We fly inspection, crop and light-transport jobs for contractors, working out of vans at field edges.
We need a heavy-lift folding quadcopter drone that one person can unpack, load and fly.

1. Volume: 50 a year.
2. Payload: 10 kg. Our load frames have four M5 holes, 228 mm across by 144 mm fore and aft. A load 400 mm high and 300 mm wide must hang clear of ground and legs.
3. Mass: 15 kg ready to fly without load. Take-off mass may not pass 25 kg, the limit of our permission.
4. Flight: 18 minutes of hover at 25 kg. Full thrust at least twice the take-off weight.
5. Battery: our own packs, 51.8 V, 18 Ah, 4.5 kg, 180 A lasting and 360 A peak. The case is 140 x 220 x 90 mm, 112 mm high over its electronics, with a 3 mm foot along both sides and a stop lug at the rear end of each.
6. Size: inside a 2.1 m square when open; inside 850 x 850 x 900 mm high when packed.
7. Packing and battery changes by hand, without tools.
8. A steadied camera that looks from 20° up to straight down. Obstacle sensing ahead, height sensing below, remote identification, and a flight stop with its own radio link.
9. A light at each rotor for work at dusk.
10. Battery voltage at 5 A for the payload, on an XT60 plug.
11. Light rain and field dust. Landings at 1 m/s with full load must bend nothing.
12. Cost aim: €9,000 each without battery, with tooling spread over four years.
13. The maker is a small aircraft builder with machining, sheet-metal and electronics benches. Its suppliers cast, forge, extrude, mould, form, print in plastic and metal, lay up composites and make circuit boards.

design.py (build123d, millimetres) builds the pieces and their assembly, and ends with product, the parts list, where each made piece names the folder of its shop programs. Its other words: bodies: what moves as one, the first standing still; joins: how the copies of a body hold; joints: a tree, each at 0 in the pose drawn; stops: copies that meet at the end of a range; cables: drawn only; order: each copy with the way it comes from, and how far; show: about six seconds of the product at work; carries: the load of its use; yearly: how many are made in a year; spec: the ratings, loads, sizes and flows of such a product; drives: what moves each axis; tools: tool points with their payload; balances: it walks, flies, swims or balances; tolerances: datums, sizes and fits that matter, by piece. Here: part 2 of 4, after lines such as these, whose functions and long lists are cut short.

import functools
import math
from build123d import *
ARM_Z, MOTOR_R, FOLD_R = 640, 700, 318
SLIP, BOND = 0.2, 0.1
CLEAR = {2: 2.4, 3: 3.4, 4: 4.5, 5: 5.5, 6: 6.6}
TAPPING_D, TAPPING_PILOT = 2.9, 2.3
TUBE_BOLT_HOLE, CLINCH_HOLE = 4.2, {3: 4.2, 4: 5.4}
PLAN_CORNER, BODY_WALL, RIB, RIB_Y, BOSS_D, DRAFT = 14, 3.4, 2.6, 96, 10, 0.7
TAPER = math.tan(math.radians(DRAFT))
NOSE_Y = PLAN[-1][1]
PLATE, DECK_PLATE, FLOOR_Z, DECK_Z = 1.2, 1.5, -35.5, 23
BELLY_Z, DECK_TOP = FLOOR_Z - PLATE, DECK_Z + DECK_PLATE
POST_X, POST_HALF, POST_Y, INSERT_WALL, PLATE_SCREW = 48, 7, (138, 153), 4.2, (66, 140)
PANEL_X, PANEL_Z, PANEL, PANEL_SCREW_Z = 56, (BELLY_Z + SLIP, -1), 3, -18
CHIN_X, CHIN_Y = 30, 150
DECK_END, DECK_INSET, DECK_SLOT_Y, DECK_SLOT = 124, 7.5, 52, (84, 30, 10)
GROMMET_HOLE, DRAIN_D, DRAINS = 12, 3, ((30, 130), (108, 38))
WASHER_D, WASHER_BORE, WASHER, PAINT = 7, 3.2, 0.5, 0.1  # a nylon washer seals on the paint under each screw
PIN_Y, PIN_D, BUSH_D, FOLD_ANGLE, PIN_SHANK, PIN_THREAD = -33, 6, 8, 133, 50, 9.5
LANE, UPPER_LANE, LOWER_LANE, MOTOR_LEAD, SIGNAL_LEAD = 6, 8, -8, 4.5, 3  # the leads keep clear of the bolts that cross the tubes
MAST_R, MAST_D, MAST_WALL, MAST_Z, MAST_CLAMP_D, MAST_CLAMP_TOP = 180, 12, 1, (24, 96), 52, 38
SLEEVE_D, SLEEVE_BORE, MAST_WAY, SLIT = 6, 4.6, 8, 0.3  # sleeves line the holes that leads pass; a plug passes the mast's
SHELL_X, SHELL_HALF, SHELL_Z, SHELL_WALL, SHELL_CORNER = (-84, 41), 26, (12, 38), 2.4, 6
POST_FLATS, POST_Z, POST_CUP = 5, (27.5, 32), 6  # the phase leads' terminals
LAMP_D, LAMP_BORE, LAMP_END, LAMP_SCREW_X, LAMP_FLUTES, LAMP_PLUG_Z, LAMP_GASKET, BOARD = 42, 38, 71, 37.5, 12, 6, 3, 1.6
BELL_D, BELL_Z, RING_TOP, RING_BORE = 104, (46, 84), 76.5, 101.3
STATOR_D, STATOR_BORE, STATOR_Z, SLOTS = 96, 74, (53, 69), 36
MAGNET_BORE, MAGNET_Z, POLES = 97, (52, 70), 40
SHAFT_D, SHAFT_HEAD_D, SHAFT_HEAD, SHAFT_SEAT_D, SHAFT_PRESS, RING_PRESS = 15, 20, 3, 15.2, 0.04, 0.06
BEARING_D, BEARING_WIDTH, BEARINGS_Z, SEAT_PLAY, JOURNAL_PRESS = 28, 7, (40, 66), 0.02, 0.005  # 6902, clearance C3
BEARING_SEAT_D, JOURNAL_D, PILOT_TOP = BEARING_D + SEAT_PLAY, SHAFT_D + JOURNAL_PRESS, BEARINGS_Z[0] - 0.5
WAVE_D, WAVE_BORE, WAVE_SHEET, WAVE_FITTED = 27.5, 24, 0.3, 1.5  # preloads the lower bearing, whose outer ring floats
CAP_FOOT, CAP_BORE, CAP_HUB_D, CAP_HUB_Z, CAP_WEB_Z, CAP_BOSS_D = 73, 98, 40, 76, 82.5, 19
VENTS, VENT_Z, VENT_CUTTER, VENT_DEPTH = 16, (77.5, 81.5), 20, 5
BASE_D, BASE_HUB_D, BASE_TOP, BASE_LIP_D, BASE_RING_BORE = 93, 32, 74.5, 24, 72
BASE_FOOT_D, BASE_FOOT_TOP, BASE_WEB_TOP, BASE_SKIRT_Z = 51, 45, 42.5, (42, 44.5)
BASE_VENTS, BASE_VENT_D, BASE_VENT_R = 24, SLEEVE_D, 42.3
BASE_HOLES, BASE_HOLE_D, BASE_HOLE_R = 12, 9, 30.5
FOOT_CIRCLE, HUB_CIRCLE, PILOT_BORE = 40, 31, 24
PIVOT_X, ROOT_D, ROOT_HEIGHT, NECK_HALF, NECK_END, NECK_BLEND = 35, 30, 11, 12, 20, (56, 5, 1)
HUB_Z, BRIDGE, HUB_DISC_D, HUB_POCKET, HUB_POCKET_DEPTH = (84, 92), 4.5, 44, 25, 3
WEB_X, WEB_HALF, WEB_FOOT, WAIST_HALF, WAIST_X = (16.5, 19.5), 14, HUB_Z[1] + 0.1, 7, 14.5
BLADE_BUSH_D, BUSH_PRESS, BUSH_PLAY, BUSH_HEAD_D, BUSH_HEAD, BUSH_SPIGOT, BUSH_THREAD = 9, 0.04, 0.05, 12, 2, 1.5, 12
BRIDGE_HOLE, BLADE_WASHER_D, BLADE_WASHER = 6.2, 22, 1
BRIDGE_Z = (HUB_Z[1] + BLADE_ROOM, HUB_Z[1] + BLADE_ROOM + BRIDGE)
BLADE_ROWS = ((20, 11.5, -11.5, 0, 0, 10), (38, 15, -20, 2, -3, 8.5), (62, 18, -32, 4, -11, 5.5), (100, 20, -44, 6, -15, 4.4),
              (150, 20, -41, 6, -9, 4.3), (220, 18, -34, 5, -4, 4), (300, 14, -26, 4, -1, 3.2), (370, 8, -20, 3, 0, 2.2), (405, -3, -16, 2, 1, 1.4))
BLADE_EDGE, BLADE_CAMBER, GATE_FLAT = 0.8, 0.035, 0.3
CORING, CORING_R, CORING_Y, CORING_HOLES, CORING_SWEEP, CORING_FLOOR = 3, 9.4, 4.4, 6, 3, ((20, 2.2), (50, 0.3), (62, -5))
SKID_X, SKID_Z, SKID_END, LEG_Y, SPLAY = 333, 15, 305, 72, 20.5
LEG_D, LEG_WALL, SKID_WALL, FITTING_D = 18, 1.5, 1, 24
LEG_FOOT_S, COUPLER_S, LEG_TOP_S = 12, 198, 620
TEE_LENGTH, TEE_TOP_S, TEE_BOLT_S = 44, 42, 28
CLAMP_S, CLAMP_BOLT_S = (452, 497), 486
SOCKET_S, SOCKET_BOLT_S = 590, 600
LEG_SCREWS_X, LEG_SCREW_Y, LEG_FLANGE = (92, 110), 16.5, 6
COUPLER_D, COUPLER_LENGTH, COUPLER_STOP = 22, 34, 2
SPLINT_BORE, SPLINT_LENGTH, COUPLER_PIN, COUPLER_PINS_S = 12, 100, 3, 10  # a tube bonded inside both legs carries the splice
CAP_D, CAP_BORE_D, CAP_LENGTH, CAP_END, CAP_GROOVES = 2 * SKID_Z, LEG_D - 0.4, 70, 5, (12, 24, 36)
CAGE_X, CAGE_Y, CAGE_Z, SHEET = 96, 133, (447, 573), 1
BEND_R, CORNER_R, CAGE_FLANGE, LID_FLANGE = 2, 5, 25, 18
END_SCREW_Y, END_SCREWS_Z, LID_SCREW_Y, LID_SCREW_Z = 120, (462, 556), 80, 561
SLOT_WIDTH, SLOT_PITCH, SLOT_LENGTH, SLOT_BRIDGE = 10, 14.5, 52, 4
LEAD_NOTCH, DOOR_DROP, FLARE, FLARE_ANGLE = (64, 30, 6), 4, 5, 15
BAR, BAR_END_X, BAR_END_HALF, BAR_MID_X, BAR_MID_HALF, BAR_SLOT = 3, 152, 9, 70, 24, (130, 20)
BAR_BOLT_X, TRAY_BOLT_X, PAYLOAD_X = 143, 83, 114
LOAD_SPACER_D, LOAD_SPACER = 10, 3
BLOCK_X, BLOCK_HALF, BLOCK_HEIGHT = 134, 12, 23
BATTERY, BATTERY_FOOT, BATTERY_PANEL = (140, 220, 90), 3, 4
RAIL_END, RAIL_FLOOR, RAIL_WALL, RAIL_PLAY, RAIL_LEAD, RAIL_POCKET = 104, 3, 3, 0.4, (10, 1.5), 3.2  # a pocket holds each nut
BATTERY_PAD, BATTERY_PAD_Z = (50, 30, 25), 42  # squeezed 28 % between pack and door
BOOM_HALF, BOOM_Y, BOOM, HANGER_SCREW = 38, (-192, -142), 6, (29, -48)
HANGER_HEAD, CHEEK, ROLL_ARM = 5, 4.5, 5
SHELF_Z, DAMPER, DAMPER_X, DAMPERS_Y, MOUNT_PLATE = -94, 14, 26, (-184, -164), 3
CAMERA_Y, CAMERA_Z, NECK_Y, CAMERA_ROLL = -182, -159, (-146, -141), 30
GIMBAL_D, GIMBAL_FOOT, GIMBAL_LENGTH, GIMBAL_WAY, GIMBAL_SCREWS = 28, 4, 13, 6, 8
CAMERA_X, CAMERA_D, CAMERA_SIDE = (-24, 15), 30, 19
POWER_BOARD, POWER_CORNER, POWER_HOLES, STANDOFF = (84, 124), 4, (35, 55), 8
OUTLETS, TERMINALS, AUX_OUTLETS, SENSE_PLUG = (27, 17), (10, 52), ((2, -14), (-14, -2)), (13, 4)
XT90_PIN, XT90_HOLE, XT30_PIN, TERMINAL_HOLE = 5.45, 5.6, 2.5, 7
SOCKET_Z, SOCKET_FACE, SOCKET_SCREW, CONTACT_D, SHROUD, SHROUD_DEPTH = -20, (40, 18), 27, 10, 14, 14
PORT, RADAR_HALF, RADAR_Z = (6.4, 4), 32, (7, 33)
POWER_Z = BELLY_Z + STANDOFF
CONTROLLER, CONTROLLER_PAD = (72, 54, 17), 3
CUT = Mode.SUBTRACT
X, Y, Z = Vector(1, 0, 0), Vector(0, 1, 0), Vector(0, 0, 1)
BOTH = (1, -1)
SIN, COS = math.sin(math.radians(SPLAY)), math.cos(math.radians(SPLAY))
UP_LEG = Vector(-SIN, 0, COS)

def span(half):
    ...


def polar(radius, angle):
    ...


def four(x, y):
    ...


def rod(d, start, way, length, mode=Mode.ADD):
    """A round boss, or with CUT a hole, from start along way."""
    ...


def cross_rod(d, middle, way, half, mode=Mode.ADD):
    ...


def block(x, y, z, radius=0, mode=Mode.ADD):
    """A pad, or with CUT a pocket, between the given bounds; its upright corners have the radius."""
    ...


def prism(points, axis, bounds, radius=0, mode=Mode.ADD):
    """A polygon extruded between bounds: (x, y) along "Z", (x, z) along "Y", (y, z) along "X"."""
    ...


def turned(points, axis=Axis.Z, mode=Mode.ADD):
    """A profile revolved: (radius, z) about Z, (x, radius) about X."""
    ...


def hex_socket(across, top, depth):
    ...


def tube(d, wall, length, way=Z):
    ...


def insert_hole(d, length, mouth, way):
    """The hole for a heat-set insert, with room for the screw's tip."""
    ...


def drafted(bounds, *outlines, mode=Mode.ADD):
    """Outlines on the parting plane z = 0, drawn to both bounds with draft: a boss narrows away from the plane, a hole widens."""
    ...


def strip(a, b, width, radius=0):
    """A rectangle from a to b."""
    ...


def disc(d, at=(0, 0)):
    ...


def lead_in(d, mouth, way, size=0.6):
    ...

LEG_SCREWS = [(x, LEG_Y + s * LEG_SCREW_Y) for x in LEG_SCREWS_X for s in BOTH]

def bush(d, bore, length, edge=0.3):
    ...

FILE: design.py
def make_phase_terminal():
    """A tapped hexagon with a solder cup, which lies inside the lead's sleeve."""
    height = POST_Z[1] - POST_Z[0]
    with BuildPart() as p:
        with BuildSketch():
            RegularPolygon(POST_FLATS / 2, 6, major_radius=False)
        extrude(amount=height)
        rod(MOTOR_LEAD, Z * height, Z, POST_CUP)
        rod(3, (0, 0, 0), Z, height + POST_CUP, CUT)
    return p.part


# ---- Motors, at their heights over the arm

STATOR_SEAT_D = STATOR_BORE - 0.05
BASE_PROFILE = [(BEARING_D / 2 + 0.3, SHELL_Z[1]), (BASE_FOOT_D / 2, SHELL_Z[1]), (40, BASE_SKIRT_Z[0]), (BASE_D / 2, BASE_SKIRT_Z[0]),
                (BASE_D / 2, BASE_SKIRT_Z[1]),
                (38, BASE_SKIRT_Z[1]), (38, STATOR_Z[0]), (STATOR_SEAT_D / 2, STATOR_Z[0]), (STATOR_SEAT_D / 2, STATOR_Z[1] - 0.4),
                (STATOR_SEAT_D / 2 - 0.4, STATOR_Z[1]),
                (BASE_HUB_D / 2, STATOR_Z[1]), (BASE_HUB_D / 2, BASE_TOP), (BASE_LIP_D / 2, BASE_TOP), (BASE_LIP_D / 2, CAP_FOOT), (BEARING_SEAT_D / 2, CAP_FOOT),
                (BEARING_SEAT_D / 2, SHELL_Z[1] + 0.3)]


def ring_pocket(d, bore, z):
    with BuildSketch(Plane.XY.offset(z[0])) as section:
        Circle(d / 2)
        Circle(bore / 2, mode=CUT)
    extrude(section.sketch, amount=z[1] - z[0], mode=CUT)


def make_motor_base():
    with BuildPart() as p:
        turned(BASE_PROFILE)
        ring_pocket(BASE_RING_BORE, BASE_HUB_D, (BASE_FOOT_TOP, STATOR_Z[1]))
        ring_pocket(BASE_RING_BORE, BASE_FOOT_D - 2, (BASE_WEB_TOP, BASE_FOOT_TOP))
        with Locations(Z * BASE_FOOT_TOP):
            with PolarLocations(FOOT_CIRCLE / 2, 4, 45):
                Hole(2, 10)
            with PolarLocations(BASE_VENT_R, BASE_VENTS):
                Hole(BASE_VENT_D / 2, 5)
            with PolarLocations(BASE_HOLE_R, BASE_HOLES):
                Hole(BASE_HOLE_D / 2, 10)
    return p.part


def make_stator():
    with BuildPart() as p:
        with BuildSketch(Plane.XY.offset(STATOR_Z[0])):
            Circle(STATOR_D / 2)
            Circle(STATOR_BORE / 2, mode=CUT)
            with PolarLocations(STATOR_D / 2 - 4, SLOTS, 180 / SLOTS):
                Rectangle(9, 1.6, mode=CUT)
        extrude(amount=STATOR_Z[1] - STATOR_Z[0])
        with BuildSketch(Plane.XY.offset(STATOR_Z[0] - 3)):
            with PolarLocations(STATOR_D / 2 - 4.8, SLOTS):
                Rectangle(6.4, 5)
        extrude(amount=STATOR_Z[1] - STATOR_Z[0] + 6)
    return p.part


def make_magnet_set():
    """Forty magnets, spaced by their comb."""
    with BuildPart() as p:
        rod(RING_BORE - 0.1, Z * MAGNET_Z[0], Z, CAP_FOOT - MAGNET_Z[0])
        rod(MAGNET_BORE, Z * MAGNET_Z[0], Z, CAP_FOOT - MAGNET_Z[0], CUT)
        with BuildSketch(Plane.XY.offset(MAGNET_Z[0])):
            with PolarLocations(MAGNET_BORE / 2 + 1, POLES):
                Rectangle(4, 1.4)
        extrude(amount=MAGNET_Z[1] - MAGNET_Z[0], mode=CUT)
    return p.part


RING_PROFILE = [(RING_BORE / 2, BELL_Z[0]), (BELL_D / 2 - 0.5, BELL_Z[0]), (BELL_D / 2, BELL_Z[0] + 0.5), (BELL_D / 2, RING_TOP), (RING_BORE / 2, RING_TOP)]
SPIGOT_D = RING_BORE + RING_PRESS
CAP_PROFILE = [(SHAFT_SEAT_D / 2, CAP_FOOT), (SPIGOT_D / 2 - 0.4, CAP_FOOT), (SPIGOT_D / 2, CAP_FOOT + 0.4), (SPIGOT_D / 2, RING_TOP), (BELL_D / 2, RING_TOP),
               (BELL_D / 2, BELL_Z[1] - 1.5), (BELL_D / 2 - 1.5, BELL_Z[1]), (SHAFT_SEAT_D / 2 + 0.5, BELL_Z[1]), (SHAFT_SEAT_D / 2, BELL_Z[1] - 0.5)]
VENT_R = BELL_D / 2 - VENT_DEPTH + VENT_CUTTER / 2


def make_rotor_ring():
    with BuildPart() as p:
        turned(RING_PROFILE)
    return p.part


def make_bell_cap():
    with BuildPart() as p:
        turned(CAP_PROFILE)
        ring_pocket(CAP_BORE, CAP_BOSS_D, (CAP_FOOT, CAP_HUB_Z))
        ring_pocket(CAP_BORE, CAP_HUB_D, (CAP_HUB_Z, CAP_WEB_Z))
        with BuildSketch(Plane.XY.offset(VENT_Z[0])):
            with PolarLocations(VENT_R, VENTS):
                Circle(VENT_CUTTER / 2)
        extrude(amount=VENT_Z[1] - VENT_Z[0], mode=CUT)
        with Locations(Z * BELL_Z[1]), PolarLocations(HUB_CIRCLE / 2, 4, 45):
            Hole(2, 10)
    return p.part


SHAFT_FOOT, SHAFT_BORE, SHAFT_WEB_Z = BEARINGS_Z[0] + 0.5, 11, 52


def make_motor_shaft():
    """It ends just short of the lower bearing's underside, so that its screw clamps cap, inner rings and inner spacer solid against its head."""
    r, seat, head, top = JOURNAL_D / 2, (SHAFT_SEAT_D + SHAFT_PRESS) / 2, (SHAFT_HEAD_D - 0.05) / 2, BELL_Z[1] + SHAFT_HEAD
    with BuildPart() as p:
        turned([(3, SHAFT_FOOT), (r - 0.5, SHAFT_FOOT), (r, SHAFT_FOOT + 0.5), (r, CAP_FOOT), (seat, CAP_FOOT + 0.5), (seat, BELL_Z[1]), (head, BELL_Z[1]),
                (head, top - 0.5), (head - 0.5, top), (SHAFT_BORE / 2, top), (SHAFT_BORE / 2, SHAFT_WEB_Z), (3, SHAFT_WEB_Z)])
    return p.part


SPACER_D, SPACER_BORE, SPACER_LENGTH = BEARING_D - 0.1, 25, BEARINGS_Z[1] - BEARINGS_Z[0] - BEARING_WIDTH
OUTER_SPACER_LENGTH = SPACER_LENGTH - WAVE_FITTED
INNER_SPACER_D, INNER_SPACER_BORE = 18, 15.25
RETAINER_D, RETAINER_BORE, RETAINER = 19, 6.5, 2


def make_bearing_spacer():
    with BuildPart() as p:
        bush(SPACER_D, SPACER_BORE, OUTER_SPACER_LENGTH)
    return p.part


def make_wave_washer():
    half_wave, low, high = 9, -0.2, WAVE_FITTED + 0.2 - WAVE_SHEET
    wave = [(k * half_wave, low if k % 2 else high) for k in range(-2, 3)]
    with BuildPart() as p:
        with BuildSketch(Plane.XZ):
            with BuildLine():
                under, over = (Spline(*[(x, z + lift) for x, z in wave], tangents=((1, 0), (1, 0))) for lift in (0, WAVE_SHEET))
                Line(under @ 0, over @ 0)
                Line(under @ 1, over @ 1)
            make_face()
        extrude(amount=WAVE_D, both=True)
        cross_rod(WAVE_D, (0, 0, 0), Z, 2 * WAVE_FITTED, Mode.INTERSECT)
        cross_rod(WAVE_BORE, (0, 0, 0), Z, 2 * WAVE_FITTED, CUT)
    return p.part


def make_inner_spacer():
    with BuildPart() as p:
        bush(INNER_SPACER_D, INNER_SPACER_BORE, SPACER_LENGTH)
    return p.part


def make_shaft_retainer():
    with BuildPart() as p:
        bush(RETAINER_D, RETAINER_BORE, RETAINER)
    return p.part


def make_bearing_outer():
    with BuildPart() as p:
        tube(BEARING_D, 2.1, BEARING_WIDTH)
        with Locations(Z * BEARING_WIDTH / 2):
            Cylinder(12, BEARING_WIDTH - 0.6)
            Cylinder(9.7, BEARING_WIDTH, mode=CUT)
    return p.part


def make_bearing_inner():
    with BuildPart() as p:
        tube(19.2, 2.1, BEARING_WIDTH)
    return p.part


# ---- Propellers

HUB_FILLET = 6


def make_hub_plate():
    with BuildPart() as p:
        with BuildSketch(Plane.XY.offset(HUB_Z[0])) as outline:
            SlotCenterToCenter(2 * PIVOT_X, ROOT_D)
            Circle(HUB_DISC_D / 2)
            fillet([v for v in outline.vertices() if abs(abs(v.Y) - ROOT_D / 2) < 0.01 and abs(v.X) < PIVOT_X - 1], HUB_FILLET)
            Circle(SHAFT_HEAD_D / 2, mode=CUT)
            with PolarLocations(HUB_CIRCLE / 2, 4, 45):
                Circle(CLEAR[4] / 2, mode=CUT)
            with GridLocations(2 * PIVOT_X, 0, 2, 1):
                Circle(BLADE_BUSH_D / 2, mode=CUT)
        extrude(amount=HUB_Z[1] - HUB_Z[0])
        with BuildSketch(Plane.XY.offset(HUB_Z[0])):
            with GridLocations(2 * PIVOT_X, 0, 2, 1):
                Circle(HUB_POCKET / 2)
        extrude(amount=HUB_POCKET_DEPTH, mode=CUT)
    return p.part


def make_hub_bridge():
    """Upper hub plate; it seats on the ends of both bushes, and its webs stop the blades. The waist lets a key reach the hub's screws."""
    with BuildPart() as p:
        with BuildSketch(Plane.XY.offset(BRIDGE_Z[0])):
            SlotCenterToCenter(2 * PIVOT_X, ROOT_D)
            with GridLocations(0, 2 * (WAIST_HALF + 10), 1, 2):
                RectangleRounded(2 * WAIST_X, 20, HUB_FILLET, mode=CUT)
            with GridLocations(2 * PIVOT_X, 0, 2, 1):
                Circle(BRIDGE_HOLE / 2, mode=CUT)
        extrude(amount=BRIDGE_Z[1] - BRIDGE_Z[0])
        for s in BOTH:
            block((s * WEB_X[0], s * WEB_X[1]), span(WEB_HALF), (WEB_FOOT, BRIDGE_Z[0]))
            rod(BLADE_BUSH_D, (s * PIVOT_X, 0, BRIDGE_Z[0]), Z, BUSH_SPIGOT, CUT)
    return p.part


def blade_stations(count=23):
    """Rows at even steps, on curves that pass through the given ones and never overshoot them."""
    rows = BLADE_ROWS
    rates = [[(v - u) / (b[0] - a[0]) for u, v in zip(a, b)] for a, b in zip(rows, rows[1:])]
    slopes = [rates[0], *([2 * u * v / (u + v) if u * v > 0 else 0 for u, v in zip(a, b)] for a, b in zip(rates, rates[1:])), rates[-1]]
    stations = []
    for i in range(count):
        x = rows[0][0] + (rows[-1][0] - rows[0][0]) * i / (count - 1)
        k = max(j for j in range(len(rows) - 1) if rows[j][0] <= x)
        h = rows[k + 1][0] - rows[k][0]
        t = (x - rows[k][0]) / h
        stations.append([(1 + 2 * t) * (1 - t) ** 2 * a + t * (1 - t) ** 2 * h * u + t * t * (3 - 2 * t) * b + t * t * (t - 1) * h * v for a, b, u,
                         v in zip(rows[k], rows[k + 1], slopes[k], slopes[k + 1])])
    return stations


def blade_skin(station, side):
    """Upper (1) or lower (-1) line of a section, from the leading edge to the trailing edge's land."""
    x, y_nose, y_tail, z_nose, z_tail, thickness = station
    foil = min(1, (x - BLADE_ROWS[0][0]) / (BLADE_ROWS[2][0] - BLADE_ROWS[0][0]))
    points = []
    for k in range(9):
        s = (k / 8) ** 2
        half = math.sqrt(s) * ((thickness - BLADE_EDGE * 0.6) * 1.3 * (1 - s) * foil
                               + (thickness - BLADE_EDGE * 0.7) * 0.7 * (1 - s ** 4) * (1 - foil) + BLADE_EDGE / 2)
        camber = 4 * s * (1 - s) * BLADE_CAMBER * (y_nose - y_tail) * foil
        points.append(Vector(x, y_nose + (y_tail - y_nose) * s, z_nose + (z_tail - z_nose) * s + camber + side * half))
    ways = [Z * side * (points[1].Z - points[0].Z) * side, (points[-1] * 3 - points[-2] * 4 + points[-3]) / 2]
    return Edge.make_spline(points, ways, parameters=list(range(9)), scale=False)


@functools.cache
def blade_root():
    """Eye and neck; the neck sinks into the aerofoil without a step."""
    end, end_half, end_height = NECK_BLEND
    with BuildPart() as root:
        drafted(span(ROOT_HEIGHT / 2), disc(ROOT_D), strip((0, 0), (NECK_END, 0), 2 * NECK_HALF))
        block((NECK_END - 1, NECK_END + 1), span(ROOT_D), span(ROOT_HEIGHT), mode=CUT)
        for x, half, height in ((NECK_END - 1, NECK_HALF, ROOT_HEIGHT / 2), (end, end_half, end_height)):
            side = [(half - height * TAPER, -height), (half, 0), (half - height * TAPER, height)]
            with BuildSketch(Plane.YZ.offset(x)):
                Polygon(*side, *[(-y, -z) for y, z in side], align=None)
        loft(ruled=True)
        drafted(span(ROOT_HEIGHT), strip((-ROOT_D, 0), (GATE_FLAT - ROOT_D / 2, 0), ROOT_D), mode=CUT)
        cross_rod(BLADE_BUSH_D + SLIP, (0, 0, 0), Z, ROOT_HEIGHT, CUT)
    return root.part


@functools.cache
def blade_coring():
    """A ring of holes under the washer; from the first and the last, two slots run out where the aerofoil has thinned."""
    foot, (neck, floor), (end, _) = -ROOT_HEIGHT / 2 - 0.5, CORING_FLOOR[0], CORING_FLOOR[-1]
    first = math.degrees(math.asin(CORING_Y / CORING_R))
    start, _ = polar(CORING_R, first)
    with BuildPart() as core:
        with BuildSketch(Plane.XY.offset(foot)):
            for half, mode in ((CORING_Y + CORING / 2, Mode.ADD), (CORING_Y - CORING / 2, CUT)):
                Polygon((start, -half), (neck, -half), (end, -half - CORING_SWEEP), (end, half - CORING_SWEEP), (neck, half), (start, half), align=None, mode=mode)
            with PolarLocations(CORING_R, CORING_HOLES + 2, first, 360 - 2 * first, endpoint=True):
                Circle(CORING / 2)
        extrude(amount=floor + 1 - foot, taper=DRAFT)
        prism([(-ROOT_D, foot), (-ROOT_D, floor), *CORING_FLOOR, (end, foot)], "Y", span(ROOT_D), mode=Mode.INTERSECT)
    return core.part


@functools.cache
def make_blade_ccw():
    """Blades are weighed and paired within 0.1 g, and each rotor is balanced with its pair on."""
    sections = []
    for station in blade_stations():
        upper, lower = blade_skin(station, 1), blade_skin(station, -1)
        sections.append(Wire([upper, Edge.make_line(upper @ 1, lower @ 1), lower]))
    with BuildPart() as p:
        add(Solid.make_loft(sections))
        add(blade_root())
        add(blade_coring(), mode=CUT)
    return p.part


def make_blade_cw():
    with BuildPart() as p:
        add(make_blade_ccw())
        mirror(about=Plane.XZ, mode=Mode.REPLACE)
    return p.part


BUSH_SEAT_Z, BUSH_TOP = HUB_Z[0] + HUB_POCKET_DEPTH, BRIDGE_Z[0] + BUSH_SPIGOT
_journal, _seat = (BLADE_BUSH_D - BUSH_PLAY) / 2, (BLADE_BUSH_D + BUSH_PRESS) / 2
BLADE_BUSH_PROFILE = [(_journal - 0.4, BUSH_TOP), (_journal, BUSH_TOP - 0.4), (_journal, HUB_Z[1]), (_seat, HUB_Z[1] - 0.5), (_seat, BUSH_SEAT_Z),
                      (BUSH_HEAD_D / 2, BUSH_SEAT_Z), (BUSH_HEAD_D / 2, BUSH_SEAT_Z - BUSH_HEAD)]


def make_blade_bush():
    """Pressed into the hub plate from below, up to its head; it locates washers, blade and bridge, and takes the blade's screw."""
    with BuildPart() as p:
        turned([*BLADE_BUSH_PROFILE, (2.5, BUSH_SEAT_Z - BUSH_HEAD), (2.5, BUSH_TOP - BUSH_THREAD), (3, BUSH_TOP - BUSH_THREAD), (3, BUSH_TOP)])
    return p.part


def make_blade_washer():
    with BuildPart() as p:
        with BuildSketch():
            Circle(BLADE_WASHER_D / 2)
            Circle((BLADE_BUSH_D + SLIP) / 2, mode=CUT)
        extrude(amount=BLADE_WASHER)
    return p.part


# ---- Landing gear. Fittings are drawn as on the right side, with the origin on the leg's axis.

LOWER_LEG = COUPLER_S - COUPLER_STOP / 2 - LEG_FOOT_S
UPPER_LEG_S = COUPLER_S + COUPLER_STOP / 2
UPPER_LEG = LEG_TOP_S - UPPER_LEG_S
SKID_LENGTH = 2 * (SKID_END - CAP_END)
LOWER_LEG_HOLES = [TEE_BOLT_S - LEG_FOOT_S]
UPPER_LEG_HOLES = [CLAMP_BOLT_S - UPPER_LEG_S, SOCKET_BOLT_S - UPPER_LEG_S]
SKID_HOLES = [SKID_LENGTH / 2 + s * LEG_Y for s in BOTH]
BAR_S, BELLY_S = (CAGE_Z[0] - SKID_Z) / COS, (ARM_Z + BELLY_Z - SKID_Z) / COS


def leg_tube(length, wall, holes, pins=(), d=LEG_D):
    with BuildPart() as p:
        tube(d, wall, length)
        for size, heights in ((TUBE_BOLT_HOLE, holes), (COUPLER_PIN + BOND, pins)):
            for z in heights:
                cross_rod(size, Z * z, Y, d, CUT)
    return p.part


def make_lower_leg():
    return leg_tube(LOWER_LEG, LEG_WALL, LOWER_LEG_HOLES, [COUPLER_S - COUPLER_PINS_S - LEG_FOOT_S])


def make_upper_leg():
    return leg_tube(UPPER_LEG, LEG_WALL, UPPER_LEG_HOLES, [COUPLER_S + COUPLER_PINS_S - UPPER_LEG_S])


def make_leg_splint():
    d = LEG_D - 2 * LEG_WALL - 2 * BOND
    return leg_tube(SPLINT_LENGTH, (d - SPLINT_BORE) / 2, (), [SPLINT_LENGTH / 2 + s * COUPLER_PINS_S for s in BOTH], d)


def make_skid():
    return leg_tube(SKID_LENGTH, SKID_WALL, SKID_HOLES)


COUPLER_BORE = LEG_D + 0.1


def make_leg_coupler():
    r, bore, half, stop = COUPLER_D / 2, COUPLER_BORE / 2, COUPLER_LENGTH / 2, COUPLER_STOP / 2
    upper = [(LEG_D / 2 - LEG_WALL, stop), (bore, stop), (bore, half - 0.3), (bore + 0.3, half), (r - 0.8, half), (r, half - 0.8)]
    with BuildPart() as p:
        turned(upper + [(x, -z) for x, z in reversed(upper)])
        for s in BOTH:
            cross_rod(COUPLER_PIN + BOND, Z * s * COUPLER_PINS_S, Y, COUPLER_D, CUT)
    return p.part


def make_skid_tee():
    r = FITTING_D / 2
    with BuildPart() as p:
        cross_rod(FITTING_D, (0, 0, 0), Y, TEE_LENGTH / 2)
        chamfer(p.edges().filter_by(GeomType.CIRCLE), 1)
        turned([(0, 0), (r - 0.5, 0), (r - 0.5, TEE_BOLT_S + 6), (r + 1, TEE_BOLT_S + 7), (r + 1, TEE_TOP_S - 1), (r, TEE_TOP_S), (0, TEE_TOP_S)])
        cross_rod(9, Z * TEE_BOLT_S, Y, r + 0.2)
        cross_rod(9, (0, 0, 0), X, r + 0.2)
        cross_rod(LEG_D + SLIP, (0, 0, 0), Y, TEE_LENGTH, CUT)
        rod(LEG_D + SLIP, Z * LEG_FOOT_S, Z, TEE_TOP_S, CUT)
        lead_in(LEG_D + SLIP, Z * TEE_TOP_S, -Z)
        cross_rod(CLEAR[4], Z * TEE_BOLT_S, Y, FITTING_D, CUT)
        cross_rod(CLEAR[4], (0, 0, 0), X, FITTING_D, CUT)
    return p.part


def leg_x(s):
    return SKID_X - s * SIN


def make_leg_clamp():
    """Carries a cross bar's end in a rebate under its block; z = 0 on the bar."""
    inner = BLOCK_X - leg_x(BAR_S)
    foot, bolt = UP_LEG * (CLAMP_S[0] - BAR_S), UP_LEG * (CLAMP_BOLT_S - BAR_S)
    with BuildPart() as p:
        rod(FITTING_D - 1, foot, UP_LEG, CLAMP_S[1] - CLAMP_S[0])
        prism([(inner, -BAR), (inner, BLOCK_HEIGHT - 4), (inner + 3, BLOCK_HEIGHT - 2), (inner + 15, BLOCK_HEIGHT - 2), (-12, BLOCK_HEIGHT + 6), (-2, -BAR)],
              "Y", span(BLOCK_HALF))
        block((inner, BAR_END_X - leg_x(BAR_S) + SLIP), span(BAR_END_HALF + SLIP), (-BAR, 0), mode=CUT)
        cross_rod(9, bolt, Y, FITTING_D / 2 + 0.2)
        rod(LEG_D + SLIP, foot - UP_LEG * 5, UP_LEG, 60, CUT)
        cross_rod(CLEAR[4], bolt, Y, FITTING_D, CUT)
        rod(CLEAR[4], X * (BAR_BOLT_X - leg_x(BAR_S)), Z, BLOCK_HEIGHT, CUT)
    return p.part


def make_leg_socket():
    """z = 0 under the bottom plate."""
    top, foot, bolt = leg_x(BELLY_S), UP_LEG * (SOCKET_S - BELLY_S), UP_LEG * (SOCKET_BOLT_S - BELLY_S)
    with BuildPart() as p:
        rod(FITTING_D, foot, UP_LEG, BELLY_S - SOCKET_S + 10)
        split(bisect_by=Plane.XY, keep=Keep.BOTTOM)
        block((LEG_SCREWS_X[0] - 7 - top, 11), span(LEG_SCREW_Y + 5.5), (-LEG_FLANGE, 0), 5)
        prism([(LEG_SCREWS_X[0] - 5 - top, -1), (LEG_SCREWS_X[0] - top, -10), (-8, -28), (3, -32), (0, -1)], "Y", span(3))
        cross_rod(9, bolt, Y, FITTING_D / 2 + 0.2)
        rod(LEG_D + SLIP, foot - UP_LEG, UP_LEG, LEG_TOP_S - SOCKET_S + 1, CUT)
        lead_in(LEG_D + SLIP, foot, UP_LEG)
        cross_rod(CLEAR[4], bolt, Y, FITTING_D, CUT)
        for x, y in LEG_SCREWS:
            rod(CLEAR[4], (x - top, y - LEG_Y, 0), -Z, LEG_FLANGE, CUT)
    return p.part


def make_skid_cap():
    """z = 0 at its closed end; the bore is a little tight on the skid."""
    r = CAP_D / 2
    grooves = [q for z in CAP_GROOVES for q in ((r, z - 2), (r - 1.5, z - 1), (r - 1.5, z + 1), (r, z + 2))]
    with BuildPart() as p:
        turned([(0, 0), (r - 3, 0), (r, 3), *grooves, (r, 45), (LEG_D / 2 + 2, CAP_LENGTH), (CAP_BORE_D / 2, CAP_LENGTH), (CAP_BORE_D / 2, CAP_END),
                (0, CAP_END)])
    return p.part


# ---- Cage. Its pieces have z = 0 on the cross bars.

CAGE_HEIGHT = CAGE_Z[1] - CAGE_Z[0]
TRAY_X, TRAY_Y, TRAY_TOP = CAGE_X - SHEET, CAGE_Y - SHEET - CORNER_R, CAGE_HEIGHT - SHEET - BEND_R
LID_Y, LID_TAB_X, LID_TAB_Y = CAGE_Y - CAGE_FLANGE - 1, CAGE_X - 6, CAGE_Y - 1.5
END_SCREWS = [(s * END_SCREW_Y, z - CAGE_Z[0]) for s in BOTH for z in END_SCREWS_Z]
LID_SCREWS = [(s * LID_SCREW_Y, LID_SCREW_Z - CAGE_Z[0]) for s in BOTH]


def make_cross_bar():
    with BuildPart() as p:
        with BuildSketch() as outline:
            right = [(BAR_MID_X, -BAR_MID_HALF), (BLOCK_X - 2, -BAR_END_HALF), (BAR_END_X, -BAR_END_HALF), (BAR_END_X, BAR_END_HALF),
                     (BLOCK_X - 2, BAR_END_HALF), (BAR_MID_X, BAR_MID_HALF)]
            Polygon(*right, *[(-x, -y) for x, y in right], align=None)
            fillet(outline.vertices(), 2)
            SlotOverall(*BAR_SLOT, mode=CUT)
            with Locations(*[(s * x, 0) for s in BOTH for x in (BAR_BOLT_X, TRAY_BOLT_X)]):
                Circle(CLEAR[4] / 2, mode=CUT)
            with GridLocations(2 * PAYLOAD_X, 0, 2, 1):
                Circle(CLEAR[5] / 2, mode=CUT)  # payload holes, beside the cage where a nut can be held
        extrude(amount=BAR)
    return p.part


def make_load_spacer():
    """Bonded under a payload hole; it keeps a flat load frame clear of the bolts' heads."""
    with BuildPart() as p:
        tube(LOAD_SPACER_D, (LOAD_SPACER_D - CLEAR[5]) / 2, LOAD_SPACER)
    return p.part


def diagonal_slots(half, low, high, plane, keep_clear=None):
    """Staggered slots that fall to the right at 45 degrees, filling a panel on that plane; keep_clear is the half width and foot of a notch in its top."""
    r, root = SLOT_WIDTH / 2, math.sqrt(2)
    with BuildSketch(plane) as slots:
        for k in range(-12, 24):
            c = k * SLOT_PITCH * root
            first, last = max(r - half, c - high + r), min(half - r, c - low - r)
            if keep_clear and first < keep_clear[0] + r and c - keep_clear[1] + r > -keep_clear[0] - r:
                first = max(first, min(c - keep_clear[1] + r, keep_clear[0] + r))
            run = (last - first) * root + SLOT_WIDTH + SLOT_BRIDGE
            count = max(1, round(run / (SLOT_LENGTH + SLOT_BRIDGE)) + k % 2 * (run > 1.6 * SLOT_LENGTH))
            for i in range(count if run > 2 * SLOT_WIDTH else 0):
                x = first + ((i + 0.5) * run / count - (SLOT_WIDTH + SLOT_BRIDGE) / 2) / root
                with Locations((x, c - x)):
                    SlotOverall(run / count - SLOT_BRIDGE, SLOT_WIDTH, -45)
    return slots.sketch


def channel(half, back, legs, radius, axis, bounds):
    """A bent U: half its outer width, the outer face of its back, and where its legs end."""
    way = 1 if legs > back else -1
    for inset, mode in ((0, Mode.ADD), (SHEET, CUT)):
        r, far = radius + SHEET - inset, legs + way * 20
        prism([(inset - half, back + way * inset), (half - inset, back + way * inset), (half - inset, far), (inset - half, far)], axis, bounds, r, mode)
    prism([(-half, legs), (half, legs), (half, legs + way * 21), (-half, legs + way * 21)], axis, bounds, mode=CUT)


def make_cage_tray():
    with BuildPart() as p:
        channel(TRAY_X, 0, TRAY_TOP, BEND_R, "Y", span(TRAY_Y))
        extrude(diagonal_slots(LID_Y - 2, 12, CAGE_HEIGHT - LID_FLANGE - 3, Plane.YZ), amount=CAGE_X, both=True, mode=CUT)
        for y, z in END_SCREWS + LID_SCREWS:
            cross_rod(CLINCH_HOLE[3], (0, y, z), X, CAGE_X, CUT)
        with BuildSketch():
            with Locations(*four(TRAY_BOLT_X, LEG_Y)):
                Circle(CLEAR[4] / 2)
            with GridLocations(44, 0, 3, 1):
                RectangleRounded(36, 76, 8)
            with GridLocations(2 * TRAY_BOLT_X, 0, 2, 1):
                SlotOverall(96, 11, 90)
            with GridLocations(58, 2 * LEG_Y + 66, 3, 2):
                SlotOverall(50, 24)
        extrude(amount=SHEET, mode=CUT)
    return p.part


def make_cage_lid():
    with BuildPart() as p:
        channel(CAGE_X, CAGE_HEIGHT, CAGE_HEIGHT - LID_FLANGE, BEND_R, "Y", span(LID_Y))
        block(span(LID_TAB_X), span(LID_TAB_Y), (CAGE_HEIGHT - SHEET, CAGE_HEIGHT), 2)
        for y, z in LID_SCREWS:
            cross_rod(CLEAR[3], (0, y, z), X, CAGE_X, CUT)
        with BuildSketch(Plane.XY.offset(CAGE_HEIGHT)):
            with GridLocations(86, 27, 2, 9):
                SlotOverall(78, 21)
        extrude(amount=-SHEET, mode=CUT)
    return p.part


def end_channel(keep_clear=None):
    """What front end and door share, with the outer face at y = 0."""
    channel(CAGE_X, 0, CAGE_FLANGE, CORNER_R, "Z", (0, CAGE_HEIGHT))
    extrude(diagonal_slots(CAGE_X - 10, 7, CAGE_HEIGHT - 9, Plane.XZ, keep_clear), amount=SHEET, both=True, mode=CUT)


def make_cage_end():
    with BuildPart() as p:
        end_channel()
        for z in END_SCREWS_Z:
            cross_rod(CLEAR[3], (0, CAGE_Y - END_SCREW_Y, z - CAGE_Z[0]), X, CAGE_X, CUT)
    return p.part


def door_hooks():
    """Slots that lead in from the flanges' edges and turn up: the door drops onto its loosened screws, and hangs on them."""
    y, half, mouth = CAGE_Y - END_SCREW_Y, CLEAR[3] / 2, CAGE_FLANGE - FLARE - 2
    for screw_z in END_SCREWS_Z:
        top, lane = screw_z - CAGE_Z[0] + 1.5, screw_z - CAGE_Z[0] - DOOR_DROP
        prism([(CAGE_FLANGE + 3, lane - half - 4), (mouth, lane - half), (y - half, lane - half), (y - half, top), (y + half, top), (y + half, lane + half),
               (mouth, lane + half), (CAGE_FLANGE + 3, lane + half + 4)], "X", span(CAGE_X + FLARE), 1, CUT)


@functools.cache
def door_channel():
    """The door before its flanges are flared. The notch is open at the top, so the battery's plug needs no threading."""
    width, depth, corner = LEAD_NOTCH
    with BuildPart() as p:
        end_channel((width / 2 + 3, CAGE_HEIGHT - depth - 3))
        with BuildSketch(Plane.XZ):
            with Locations((0, CAGE_HEIGHT)):
                RectangleRounded(width, 2 * depth, corner)
        extrude(amount=SHEET, both=True, mode=CUT)
        door_hooks()
    return p.part


def make_cage_door():
    """The rear end"""
    root, (run, out) = CAGE_FLANGE - FLARE, polar(FLARE, FLARE_ANGLE)
    back, across = polar(SHEET, 90 + FLARE_ANGLE)
    with BuildPart() as p:
        add(door_channel())
        block(span(CAGE_X), (root, CAGE_FLANGE), (0, CAGE_HEIGHT), mode=CUT)
        for s in BOTH:
            lip = [(CAGE_X, root), (CAGE_X + out, root + run), (CAGE_X + out - across, root + run - back), (CAGE_X - SHEET, root)]
            prism([(s * x, y) for x, y in lip], "Z", (0, CAGE_HEIGHT))
        door_hooks()
    return p.part

def make_battery_pad():
    with BuildPart() as p:
        with BuildSketch():
            RectangleRounded(*BATTERY_PAD[:2], 5)
        extrude(amount=BATTERY_PAD[2])
    return p.part


RAIL_X = BATTERY[0] / 2 + BATTERY_FOOT + RAIL_PLAY


def make_battery_rail():
    """The pack's foot slides in its groove, and the pack's lug stops on its end; z = 0 on the tray."""
    side, roof, (run, flare) = BATTERY[0] / 2 + RAIL_PLAY, RAIL_FLOOR + BATTERY_FOOT + RAIL_PLAY, RAIL_LEAD
    inner, outer, top = side - 7, RAIL_X + RAIL_WALL, roof + RAIL_WALL
    with BuildPart() as p:
        prism([(inner, 0), (outer, 0), (outer, top), (side, top), (side, roof), (RAIL_X, roof), (RAIL_X, RAIL_FLOOR), (inner, RAIL_FLOOR)], "Y", span(RAIL_END))
        for s in BOTH:
            block((RAIL_X, TRAY_BOLT_X + 6.5), (s * LEG_Y - 8, s * LEG_Y + 8), (0, RAIL_FLOOR + RAIL_POCKET), 2.5)
            rod(CLEAR[4], (TRAY_BOLT_X, s * LEG_Y, 0), Z, RAIL_FLOOR, CUT)
            with BuildSketch(Plane.XY.offset(RAIL_FLOOR)) as pocket:
                with Locations((TRAY_BOLT_X, s * LEG_Y)):
                    RegularPolygon((7 + SLIP) / 2, 6, major_radius=False)
            extrude(pocket.sketch, amount=RAIL_POCKET, mode=CUT)
            near, far = s * (RAIL_END - run), s * RAIL_END
            prism([(near, RAIL_FLOOR), (far, RAIL_FLOOR - flare), (far, roof + flare), (near, roof)], "X", (inner, RAIL_X), mode=CUT)
            prism([(RAIL_X, near), (RAIL_X + flare, far), (RAIL_X, far)], "Z", (RAIL_FLOOR - flare, roof + flare), mode=CUT)
            prism([(side, near), (side + flare, far), (side, far)], "Z", (roof, top), mode=CUT)
    return p.part


def make_battery():
    """A cased pack with a foot and a stop lug on each side, its protection on top, and a panel and a pull loop at the back."""
    x, y, top = BATTERY[0] / 2, BATTERY[1] / 2, BATTERY[2]
    with BuildPart() as p:
        block(span(x), span(y), (0, top))
        fillet([e for e in p.edges() if e.center().Z > 1], 5)
        block(span(x + BATTERY_FOOT), span(y), (0, BATTERY_FOOT), 3)
        block(span(RAIL_X + RAIL_WALL), (RAIL_END, y), (0, 2 * BATTERY_FOOT))
        block(span(32), (y - 50, y - 14), (top, top + 22), 5)
        block(span(32), (y, y + BATTERY_PANEL), (BATTERY_PAD_Z - 24, BATTERY_PAD_Z + 16))
        block(span(48), (y - 8, y + 20), (top - 26, top - 8), 8)
        block(span(46), (y, y + 18), (top - 26, top - 8), 6, CUT)
    return p.part


# ---- Camera mount. Boom, hanger and base are drawn in the body's frame; roll arm and shell about the camera's centre.

ROLL_FACE = NECK_Y[0] - GIMBAL_LENGTH - CAMERA_Y
PITCH_FACE = CAMERA_X[1] + GIMBAL_LENGTH
CAMERA_LANE = ROLL_FACE - ROLL_ARM - 1.5
BASE_Z = SHELF_Z + DAMPER
DAMPERS = [(s * DAMPER_X, y) for s in BOTH for y in DAMPERS_Y]
DAMPER_NECK = 6


def make_camera_boom():
    with BuildPart() as p:
        block(span(BOOM_HALF), BOOM_Y, (BELLY_Z - BOOM, BELLY_Z), 3)
        block(span(BOOM_HALF - CHEEK - SLIP), (BOOM_Y[0], BOOM_Y[0] + 10), (HANGER_SCREW[1] - 6, BELLY_Z))
        block(span(20), (BOOM_Y[0] + 14, -NOSE_Y - 6), (BELLY_Z - BOOM, BELLY_Z), 3, CUT)
        for s in BOTH:
            rod(CLEAR[4], (s * CHIN_X, -CHIN_Y, BELLY_Z), -Z, BOOM, CUT)
            insert_hole(3, 6, (s * HANGER_SCREW[0], BOOM_Y[0], HANGER_SCREW[1]), Y)
    return p.part


def make_camera_hanger():
    """Its cheeks rise to the boom's underside, and bear there when it is knocked."""
    front, t, head, top = BOOM_Y[0] - HANGER_HEAD, MOUNT_PLATE, HANGER_SCREW[1], BELLY_Z - BOOM - 0.1
    shelf, rear = (SHELF_Z - t, SHELF_Z), DAMPERS_Y[1] + 8
    with BuildPart() as p:
        block(span(BOOM_HALF), (front, BOOM_Y[0]), (head - 8, BELLY_Z - 1))
        block(span(BOOM_HALF), (front, BOOM_Y[0] + 1), shelf)
        for s in BOTH:
            cheek = (s * (BOOM_HALF - CHEEK), s * BOOM_HALF)
            prism([(front, top), (front + 19, top), (rear, SHELF_Z + 8), (rear, shelf[0]), (front, shelf[0])], "X", cheek)
            prism([(front + 8, head - 16), (front + 18, head - 16), (rear - 10, SHELF_Z + 8), (front + 8, SHELF_Z + 8)], "X", cheek, 2, CUT)
            block((s * 19, s * BOOM_HALF), (front, rear), shelf)
            rod(CLEAR[3], (s * HANGER_SCREW[0], front, head), Y, HANGER_HEAD, CUT)
        for x, y in DAMPERS:
            rod(DAMPER_NECK, (x, y, SHELF_Z), -Z, t, CUT)
    return p.part


HOUSING_Y, HOUSING_Z = (-188, NECK_Y[1]), (-125, -100)


def make_camera_base():
    """Rides on the dampers; houses the gimbal's controller and carries the roll motor."""
    axis = Vector(0, NECK_Y[0], CAMERA_Z)
    with BuildPart() as p:
        block(span(DAMPER_X + 6.5), (DAMPERS_Y[0] - 7, DAMPERS_Y[1] + 7), (BASE_Z, BASE_Z + MOUNT_PLATE), 5)
        block(span(10), (-182, -160), (HOUSING_Z[1], BASE_Z), 3)
        block(span(17), HOUSING_Y, HOUSING_Z, 3)
        block(span(14.5), (HOUSING_Y[0] + 2.5, HOUSING_Y[1]), (HOUSING_Z[0] + 3, HOUSING_Z[1] - 2.5), mode=CUT)
        prism([(-12, HOUSING_Z[0] + 1), (12, HOUSING_Z[0] + 1), (9, CAMERA_Z), (-9, CAMERA_Z)], "Y", NECK_Y)
        rod(GIMBAL_D, axis, Y, NECK_Y[1] - NECK_Y[0])
        rod(12, (0, -170, BASE_Z + MOUNT_PLATE), -Z, 30, CUT)
        rod(GIMBAL_WAY + 2, axis, Y, 6, CUT)
        for s in BOTH:
            rod(CLEAR[2], axis + X * s * GIMBAL_SCREWS, Y, 6, CUT)
        for x, y in DAMPERS:
            rod(DAMPER_NECK, (x, y, BASE_Z), Z, MOUNT_PLATE, CUT)
    return p.part


def make_roll_arm():
    t, r = ROLL_ARM, GIMBAL_D / 2
    with BuildPart() as p:
        rod(GIMBAL_D, Y * ROLL_FACE, -Y, t)
        rod(GIMBAL_D, X * PITCH_FACE, X, t)
        prism([(0, ROLL_FACE), (PITCH_FACE + 1, ROLL_FACE), (PITCH_FACE + t, ROLL_FACE - 4), (PITCH_FACE + t, 0), (PITCH_FACE, 0), (PITCH_FACE, ROLL_FACE - t - 3),
               (PITCH_FACE - 3, ROLL_FACE - t), (0, ROLL_FACE - t)], "Z", span(r - 4))
        rod(GIMBAL_WAY + 3, Y * ROLL_FACE, -Y, t, CUT)
        rod(GIMBAL_WAY + 3, X * PITCH_FACE, X, t, CUT)
        rod(4, (PITCH_FACE - 4, CAMERA_LANE, 0), X, t + 4, CUT)
        for s in BOTH:
            rod(CLEAR[2], (0, ROLL_FACE, s * GIMBAL_SCREWS), -Y, t, CUT)
            rod(CLEAR[2], (PITCH_FACE, 0, s * GIMBAL_SCREWS), X, t, CUT)
    return p.part


def make_camera_shell():
    """A drum on the pitch motor; the camera slides in from the front."""
    half = CAMERA_SIDE / 2 + SLIP
    with BuildPart() as p:
        rod(CAMERA_D, X * CAMERA_X[0], X, CAMERA_X[1] - CAMERA_X[0])
        fillet(p.edges().sort_by(Axis.X)[0], 4)
        prism([(-13, -12.5), (13, -12.5), (13, 12.5), (-13, 12.5)], "Y", (-CAMERA_D / 2, 0), 3)
        block(span(half), (-CAMERA_D / 2, 7), span(half), mode=CUT)
        rod(CAMERA_D - 6, X * CAMERA_X[0], X, -CAMERA_X[0] - half - 2, CUT)
        rod(GIMBAL_WAY + 2, (0, 0, 0), X, CAMERA_X[1], CUT)
        for s in BOTH:
            rod(CLEAR[2], (0, 0, s * GIMBAL_SCREWS), X, CAMERA_X[1], CUT)
            rod(4.4, (CAMERA_X[0], 0, s * GIMBAL_SCREWS), X, CAMERA_X[1] - CAMERA_X[0] - MOUNT_PLATE, CUT)
    return p.part


def make_camera():
    half = CAMERA_SIDE / 2
    with BuildPart() as p:
        block(span(half), (-CAMERA_D / 2, 7), span(half))
        rod(15, Y * -CAMERA_D / 2, -Y, 7)
        rod(11, Y * (-CAMERA_D / 2 - 7), Y, 1, CUT)
    return p.part


def gimbal_motor_part(z, d):
    with BuildPart() as p:
        rod(d, Z * z[0], Z, z[1] - z[0])
        chamfer(p.edges().filter_by(GeomType.CIRCLE), 0.4)
        rod(GIMBAL_WAY, Z * z[0], Z, z[1] - z[0], CUT)
        for s in BOTH:
            rod(2, (s * GIMBAL_SCREWS, 0, z[0]), Z, z[1] - z[0], CUT)
    return p.part


def make_gimbal_stator():
    return gimbal_motor_part((0, GIMBAL_FOOT), GIMBAL_D - 1)


def make_gimbal_rotor():
    return gimbal_motor_part((GIMBAL_FOOT + 0.1, GIMBAL_LENGTH), GIMBAL_D)


def make_damper():
    t, neck = MOUNT_PLATE, DAMPER_NECK / 2
    lower = [(1.5, -t - 1.5), (neck + 0.5, -t - 1.5), (neck + 1.2, -t), (neck, -t), (neck, 0), (5, 0), (4.5, 2), (6.3, 4.5)]
    with BuildPart() as p:
        turned(lower + [(r, DAMPER - z) for r, z in reversed(lower)])
    return p.part


# ---- Electrics

def make_power_board():
    with BuildPart() as p:
        with BuildSketch():
            RectangleRounded(*POWER_BOARD, POWER_CORNER)
            with Locations(*four(*POWER_HOLES)):
                Circle(1.6, mode=CUT)
            for spots, pin, hole in ((four(*OUTLETS), XT90_PIN, XT90_HOLE), (AUX_OUTLETS, XT30_PIN, 2.7)):
                with Locations(*spots), GridLocations(0, 2 * pin, 1, 2):
                    Circle(hole / 2, mode=CUT)
            with Locations(*four(*TERMINALS)[:2]):
                Circle(TERMINAL_HOLE / 2, mode=CUT)
        extrude(amount=BOARD)
    return p.part


def make_controller_pad():
    with BuildPart() as p:
        with BuildSketch():
            RectangleRounded(CONTROLLER[0] - 6, CONTROLLER[1] - 6, 4)
        extrude(amount=CONTROLLER_PAD)
    return p.part


def cased_unit(length, width, height, sockets):
    """A cased board with a row of keyed plugs on each of the sides named."""
    with BuildPart() as p:
        block(span(length / 2), span(width / 2), (0, height), 4)
        chamfer(p.edges().group_by(Axis.Z)[-1], 1)
        for side, offsets in sockets.items():
            s = 1 if side[0] == "+" else -1
            for at in offsets:
                wall = (length if side[1] == "x" else width) / 2
                out, along = (s * wall, s * (wall + 3)), (at - PORT[0] / 2, at + PORT[0] / 2)
                block(*((out, along) if side[1] == "x" else (along, out)), (7 - PORT[1] / 2, 7 + PORT[1] / 2))
    return p.part


def make_flight_controller():
    return cased_unit(*CONTROLLER, {"+x": (-10, 10), "-x": (0,), "+y": (-24, -8, 9, 19), "-y": (-24, 0)})


def make_termination_unit():
    return cased_unit(40, 56, 14, {"+x": (0,), "+y": (-12, -3), "-y": (-12, -3)})


def make_regulator():
    return cased_unit(60, 36, 16, {"-y": (-20, -8, 2), "+x": (0,)})


def make_bus_hub():
    return cased_unit(60, 40, 13, {"+y": (-12, 0, 12, 24), "-x": (-6,)})


def make_beacon():
    return cased_unit(22, 30, 11, {"+x": (0,)})


def make_radio():
    with BuildPart() as p:
        add(cased_unit(50, 66, 15, {"-x": (-10, 10), "+y": (-8, 8), "-y": (-8, 8)}))
        block(span(15), span(15), (15, 22), 3)
        ring_pocket(28, 11, (16, 22))
        with BuildSketch(Plane.XY.offset(16)):
            with PolarLocations(9, 7):
                Rectangle(8.5, 1, rotation=25)
        extrude(amount=5)
    return p.part


def make_gimbal_controller():
    with BuildPart() as p:
        block(span(13), span(14), (0, 8), 2)
    return p.part


def make_radar():
    """Looks along +y through the canopy's flat front, which is one even wall with a paint free of metal; y = 0 on its bracket."""
    low, high, beside_post = PANEL_SCREW_Z - 4, PANEL_SCREW_Z + 4, POST_X - POST_HALF - 1
    ear = [(POST_X + 5, low), (POST_X + 5, high), (beside_post, high), (RADAR_HALF, RADAR_Z[0] + 6), (RADAR_HALF - 10, RADAR_Z[0]), (beside_post - 6, low)]
    with BuildPart() as p:
        prism([(-RADAR_HALF, RADAR_Z[0]), (RADAR_HALF, RADAR_Z[0]), (RADAR_HALF, RADAR_Z[1]), (-RADAR_HALF, RADAR_Z[1])], "Y", (-3, 16), 3)
        for s in BOTH:
            prism([(s * x, z) for x, z in ear], "Y", (-2, 0))
            rod(CLEAR[3], (s * POST_X, 0, PANEL_SCREW_Z), -Y, 2, CUT)
    return p.part


def make_lidar():
    with BuildPart() as p:
        block(span(CHIN_X + 6), span(6), (-BOOM, 0), 5)
        block(span(23), span(10), (-20, 0), 6)
        for s in BOTH:
            rod(CLEAR[4], X * s * CHIN_X, -Z, BOOM, CUT)
            rod(11, (s * 8, 0, -20), Z, 2, CUT)
    return p.part


def make_puck():
    """z = 0 at the mast's top."""
    with BuildPart() as p:
        turned([(8.2, -6), (26, -6), (30.5, 0), (30.5, 5), (24, 8.5), (0, 9.5), (0, 0), (8.2, 0)])
        fillet([e for e in p.edges().filter_by(GeomType.CIRCLE) if e.radius > 23], 3)
    return p.part


ANTENNA_SCREW_Z = -13


def make_antenna():
    """z = 0 at the mast's top."""
    bore = MAST_D / 2 + 0.1
    with BuildPart() as p:
        turned([(bore, -17), (12, -17), (12, -7), (11, -6), (11, 44), (10, 45), (0, 45), (0, 0), (bore, 0)])
        rod(3, Z * ANTENNA_SCREW_Z, X, 13, CUT)
    return p.part


def make_mast_plug():
    with BuildPart() as p:
        turned([(0, -8), (MAST_D / 2 + 0.2, -8), (MAST_D / 2 + 0.2, 0), (8, 0), (7, 1.5), (0, 1.5)])
    return p.part


def plug_body(width, height, y, radius):
    prism([(-width / 2, -height / 2), (width / 2, -height / 2), (width / 2, height / 2), (-width / 2, height / 2)], "Y", y, radius)


def shrouds(play, mode):
    """One round and one square, so that the plug enters one way only."""
    half, y = SHROUD / 2 + play, (-SHROUD_DEPTH - play, 0)
    rod(2 * half, (TERMINALS[0], y[0], 0), Y, -y[0], mode)
    prism([(x - TERMINALS[0], z) for x, z in ((-half, -half), (half, -half), (half, half), (-half, half))], "Y", y, 1, mode)


def make_battery_socket():
    """y = 0 on its mouth. Its pins, which are dead while the plug is out, stand in the shrouds' pockets."""
    with BuildPart() as p:
        plug_body(*SOCKET_FACE, (-24, 0), 3)
        plug_body(2 * SOCKET_SCREW + 10, SOCKET_FACE[1], (-PANEL - 7, -PANEL), 3)
        shrouds(BOND, CUT)
        for s in BOTH:
            rod(CONTACT_D, (s * TERMINALS[0], -SHROUD_DEPTH - BOND, 0), Y, SHROUD_DEPTH - 4)
            rod(3, (s * SOCKET_SCREW, -PANEL, 0), -Y, 7, CUT)
    return p.part


def make_battery_plug():
    """On the battery's leads; its contacts stay live, so they are female and lie deep in the shrouds."""
    with BuildPart() as p:
        plug_body(SOCKET_FACE[0], SOCKET_FACE[1] + 2, (0, 32), 4)
        shrouds(0, Mode.ADD)
        for s in BOTH:
            rod(CONTACT_D, (s * TERMINALS[0], -SHROUD_DEPTH, 0), Y, SHROUD_DEPTH, CUT)
    return p.part


def xt_plug(length, width, height):
    """An XT connector, standing on z = 0. Its keyed end, toward -y, is the minus pole, as the XT standard has it."""
    with BuildPart() as p:
        a, b = width / 2, length / 2
        prism([(-a, 2.5 - b), (2.5 - a, -b), (a - 2.5, -b), (a, 2.5 - b), (a, b), (-a, b)], "Z", (0, height))
    return p.part


XT90, XT60, XT30 = (21, 10.4, 26), (15.6, 8.2, 20), (10.2, 5.6, 16)


def make_battery_terminal():
    with BuildPart() as p:
        block(span(6.5), span(6.5), (0, 11))
        rod(TERMINAL_HOLE - SLIP, (0, 0, 0), -Z, BOARD + 0.5)
        rod(10, Z * 11, Z, 4)
        rod(10, (0, 0, SOCKET_Z - POWER_Z - BOARD), Y, 20)
    return p.part


def make_bullet_plug():
    with BuildPart() as p:
        turned([(0, 0), (2, 0), (2.8, 4), (2.8, 20), (0, 20)])
    return p.part


def make_sleeve(hole, length, slit=False):
    with BuildPart() as p:
        tube(hole + SLIP, (hole + SLIP - SLEEVE_BORE) / 2, length)
        if slit:
            block((0, hole), span(SLIT / 2), (0, length), mode=CUT)
    return p.part


def make_grommet():
    """Slit, so that it goes on after the leads' plugs have passed the hole."""
    r = GROMMET_HOLE / 2
    with BuildPart() as p:
        turned([(4.2, -1.5), (r + 1, -1.5), (r + 1.8, 0), (r, 0), (r, PLATE), (r + 1.8, PLATE), (r + 1, PLATE + 1.5), (4.2, PLATE + 1.5)])
        block((0, GROMMET_HOLE), span(SLIT / 2), span(5), mode=CUT)
    return p.part


def edge_trim(opening, sheet):
    """A rubber channel round an opening (length, width, corner) in a sheet that stands on z = 0."""
    length, width, corner = opening
    with BuildPart() as p:
        for grow, z, mode in ((0, (0, sheet), Mode.ADD), (2, (-1, 0), Mode.ADD), (2, (sheet, sheet + 1), Mode.ADD), (-0.8, (-1, sheet + 1), CUT)):
            block(span(length / 2 + grow), span(width / 2 + grow), z, corner + grow, mode)
    return p.part


def make_deck_grommet():
    return edge_trim(DECK_SLOT, DECK_PLATE)


def make_door_grommet():
    """y = 0 on the door's top edge; it ends low enough for the door to be lifted."""
    width, depth, corner = LEAD_NOTCH
    with BuildPart() as p:
        add(edge_trim((width, 2 * depth, corner), SHEET))
        block(span(width), (-DOOR_DROP - 2, 2 * depth), span(3), mode=CUT)
    return p.part


# ---- Standard parts

def make_cap_screw(d, length):
    head, key = {2: (3.8, 1.5), 3: (5.5, 2.5), 4: (7, 3)}[d]
    with BuildPart() as p:
        turned([(0, -length), (0.38 * d, -length), (d / 2, 0.12 * d - length), (d / 2, 0), (head / 2, 0), (head / 2, 0.9 * d), (0.45 * head, d), (0, d)])
        hex_socket(key, d, 0.55 * d)
    return p.part


def make_button_screw(d, length):
    head, key = {3: (5.7, 2), 4: (7.6, 2.5), 6: (10.5, 4)}[d]
    with BuildPart() as p:
        turned([(0, -length), (0.38 * d, -length), (d / 2, 0.12 * d - length), (d / 2, 0), (head / 2, 0), (head / 2, 0.08 * d), (0.42 * head, 0.3 * d),
                (0.26 * head, 0.55 * d), (0, 0.55 * d)])
        hex_socket(key, 0.55 * d, 0.35 * d)
    return p.part


def make_sunk_screw(length):
    with BuildPart() as p:
        turned([(0, -length), (1.6, -length), (2, 0.4 - length), (2, -2.48), (4.48, 0), (0, 0)])
        hex_socket(2.5, 0, 1.8)
    return p.part


def make_tapping_screw(length):
    r = TAPPING_D / 2
    with BuildPart() as p:
        turned([(0, -length), (0.3, -length), (r, 2.3 - length), (r, 0), (2.75, 0), (2.75, 1.4), (1.8, 2.4), (0, 2.4)])
        block(span(1.4), span(0.3), (1.2, 2.4), mode=CUT)
        block(span(0.3), span(1.4), (1.2, 2.4), mode=CUT)
    return p.part


def make_shoulder_screw():
    """ISO 7379, 6 x 50 with an M5 end."""
    r, end = PIN_D / 2 - 0.015, -PIN_SHANK - PIN_THREAD
    with BuildPart() as p:
        turned([(0, 4.5), (4.5, 4.5), (5, 4), (5, 0), (r, 0), (r, -PIN_SHANK), (2.5, -PIN_SHANK), (2.5, end + 0.6), (1.9, end), (0, end)])
        hex_socket(3, 4.5, 2.5)
    return p.part


def make_thumb_screw():
    with BuildPart() as p:
        turned([(0, -8), (1.5, -8), (1.5, 0), (5.5, 0), (6, 0.5), (6, 2.5), (5.5, 3), (0, 3)])
    return p.part


def make_lock_nut(d):
    across, hexagon, height = {4: (7, 3.2, 5), 5: (8, 4.7, 6.2)}[d]
    with BuildPart() as p:
        with BuildSketch():
            RegularPolygon(across / 2, 6, major_radius=False)
        extrude(amount=hexagon)
        rod(across - 0.5, Z * hexagon, Z, height - hexagon)
        rod(d, (0, 0, 0), Z, height, CUT)
    return p.part


def make_washer():
    with BuildPart() as p:
        tube(WASHER_D, (WASHER_D - WASHER_BORE) / 2, WASHER)
    return p.part


def make_insert(d, length):
    with BuildPart() as p:
        tube(d + 1, 0.5, length, -Z)
    return p.part


def make_clinch_nut(d):
    shank, (body, height) = CLINCH_HOLE[d], {3: (6.3, 1.5), 4: (7.9, 2)}[d]
    with BuildPart() as p:
        turned([(d / 2, -0.9), (shank / 2, -0.9), (shank / 2, 0), (body / 2, 0), (body / 2, height), (d / 2, height)])
    return p.part


def make_standoff():
    with BuildPart() as p:
        # its flange is bonded to the plate's upper face
        turned([(1.5, 0), (2.1, 0), (2.1, PLATE), (4.5, PLATE), (4.5, PLATE + 0.8), (2.1, PLATE + 0.8), (2.1, STANDOFF), (1.5, STANDOFF)])
    return p.part


def make_dowel(d, length):
    with BuildPart() as p:
        rod(d, (0, 0, 0), Z, length)
        chamfer(p.edges().filter_by(GeomType.CIRCLE), 0.1 * d)
    return p.part


def make_o_ring(bore, cord):
    with BuildPart() as p:
        Torus((bore + cord) / 2, cord / 2)
    return p.part


# ---- Places

def facing(point, way):
    """A place at point whose z runs along way."""
    return Location(Plane(origin=point, z_dir=way))
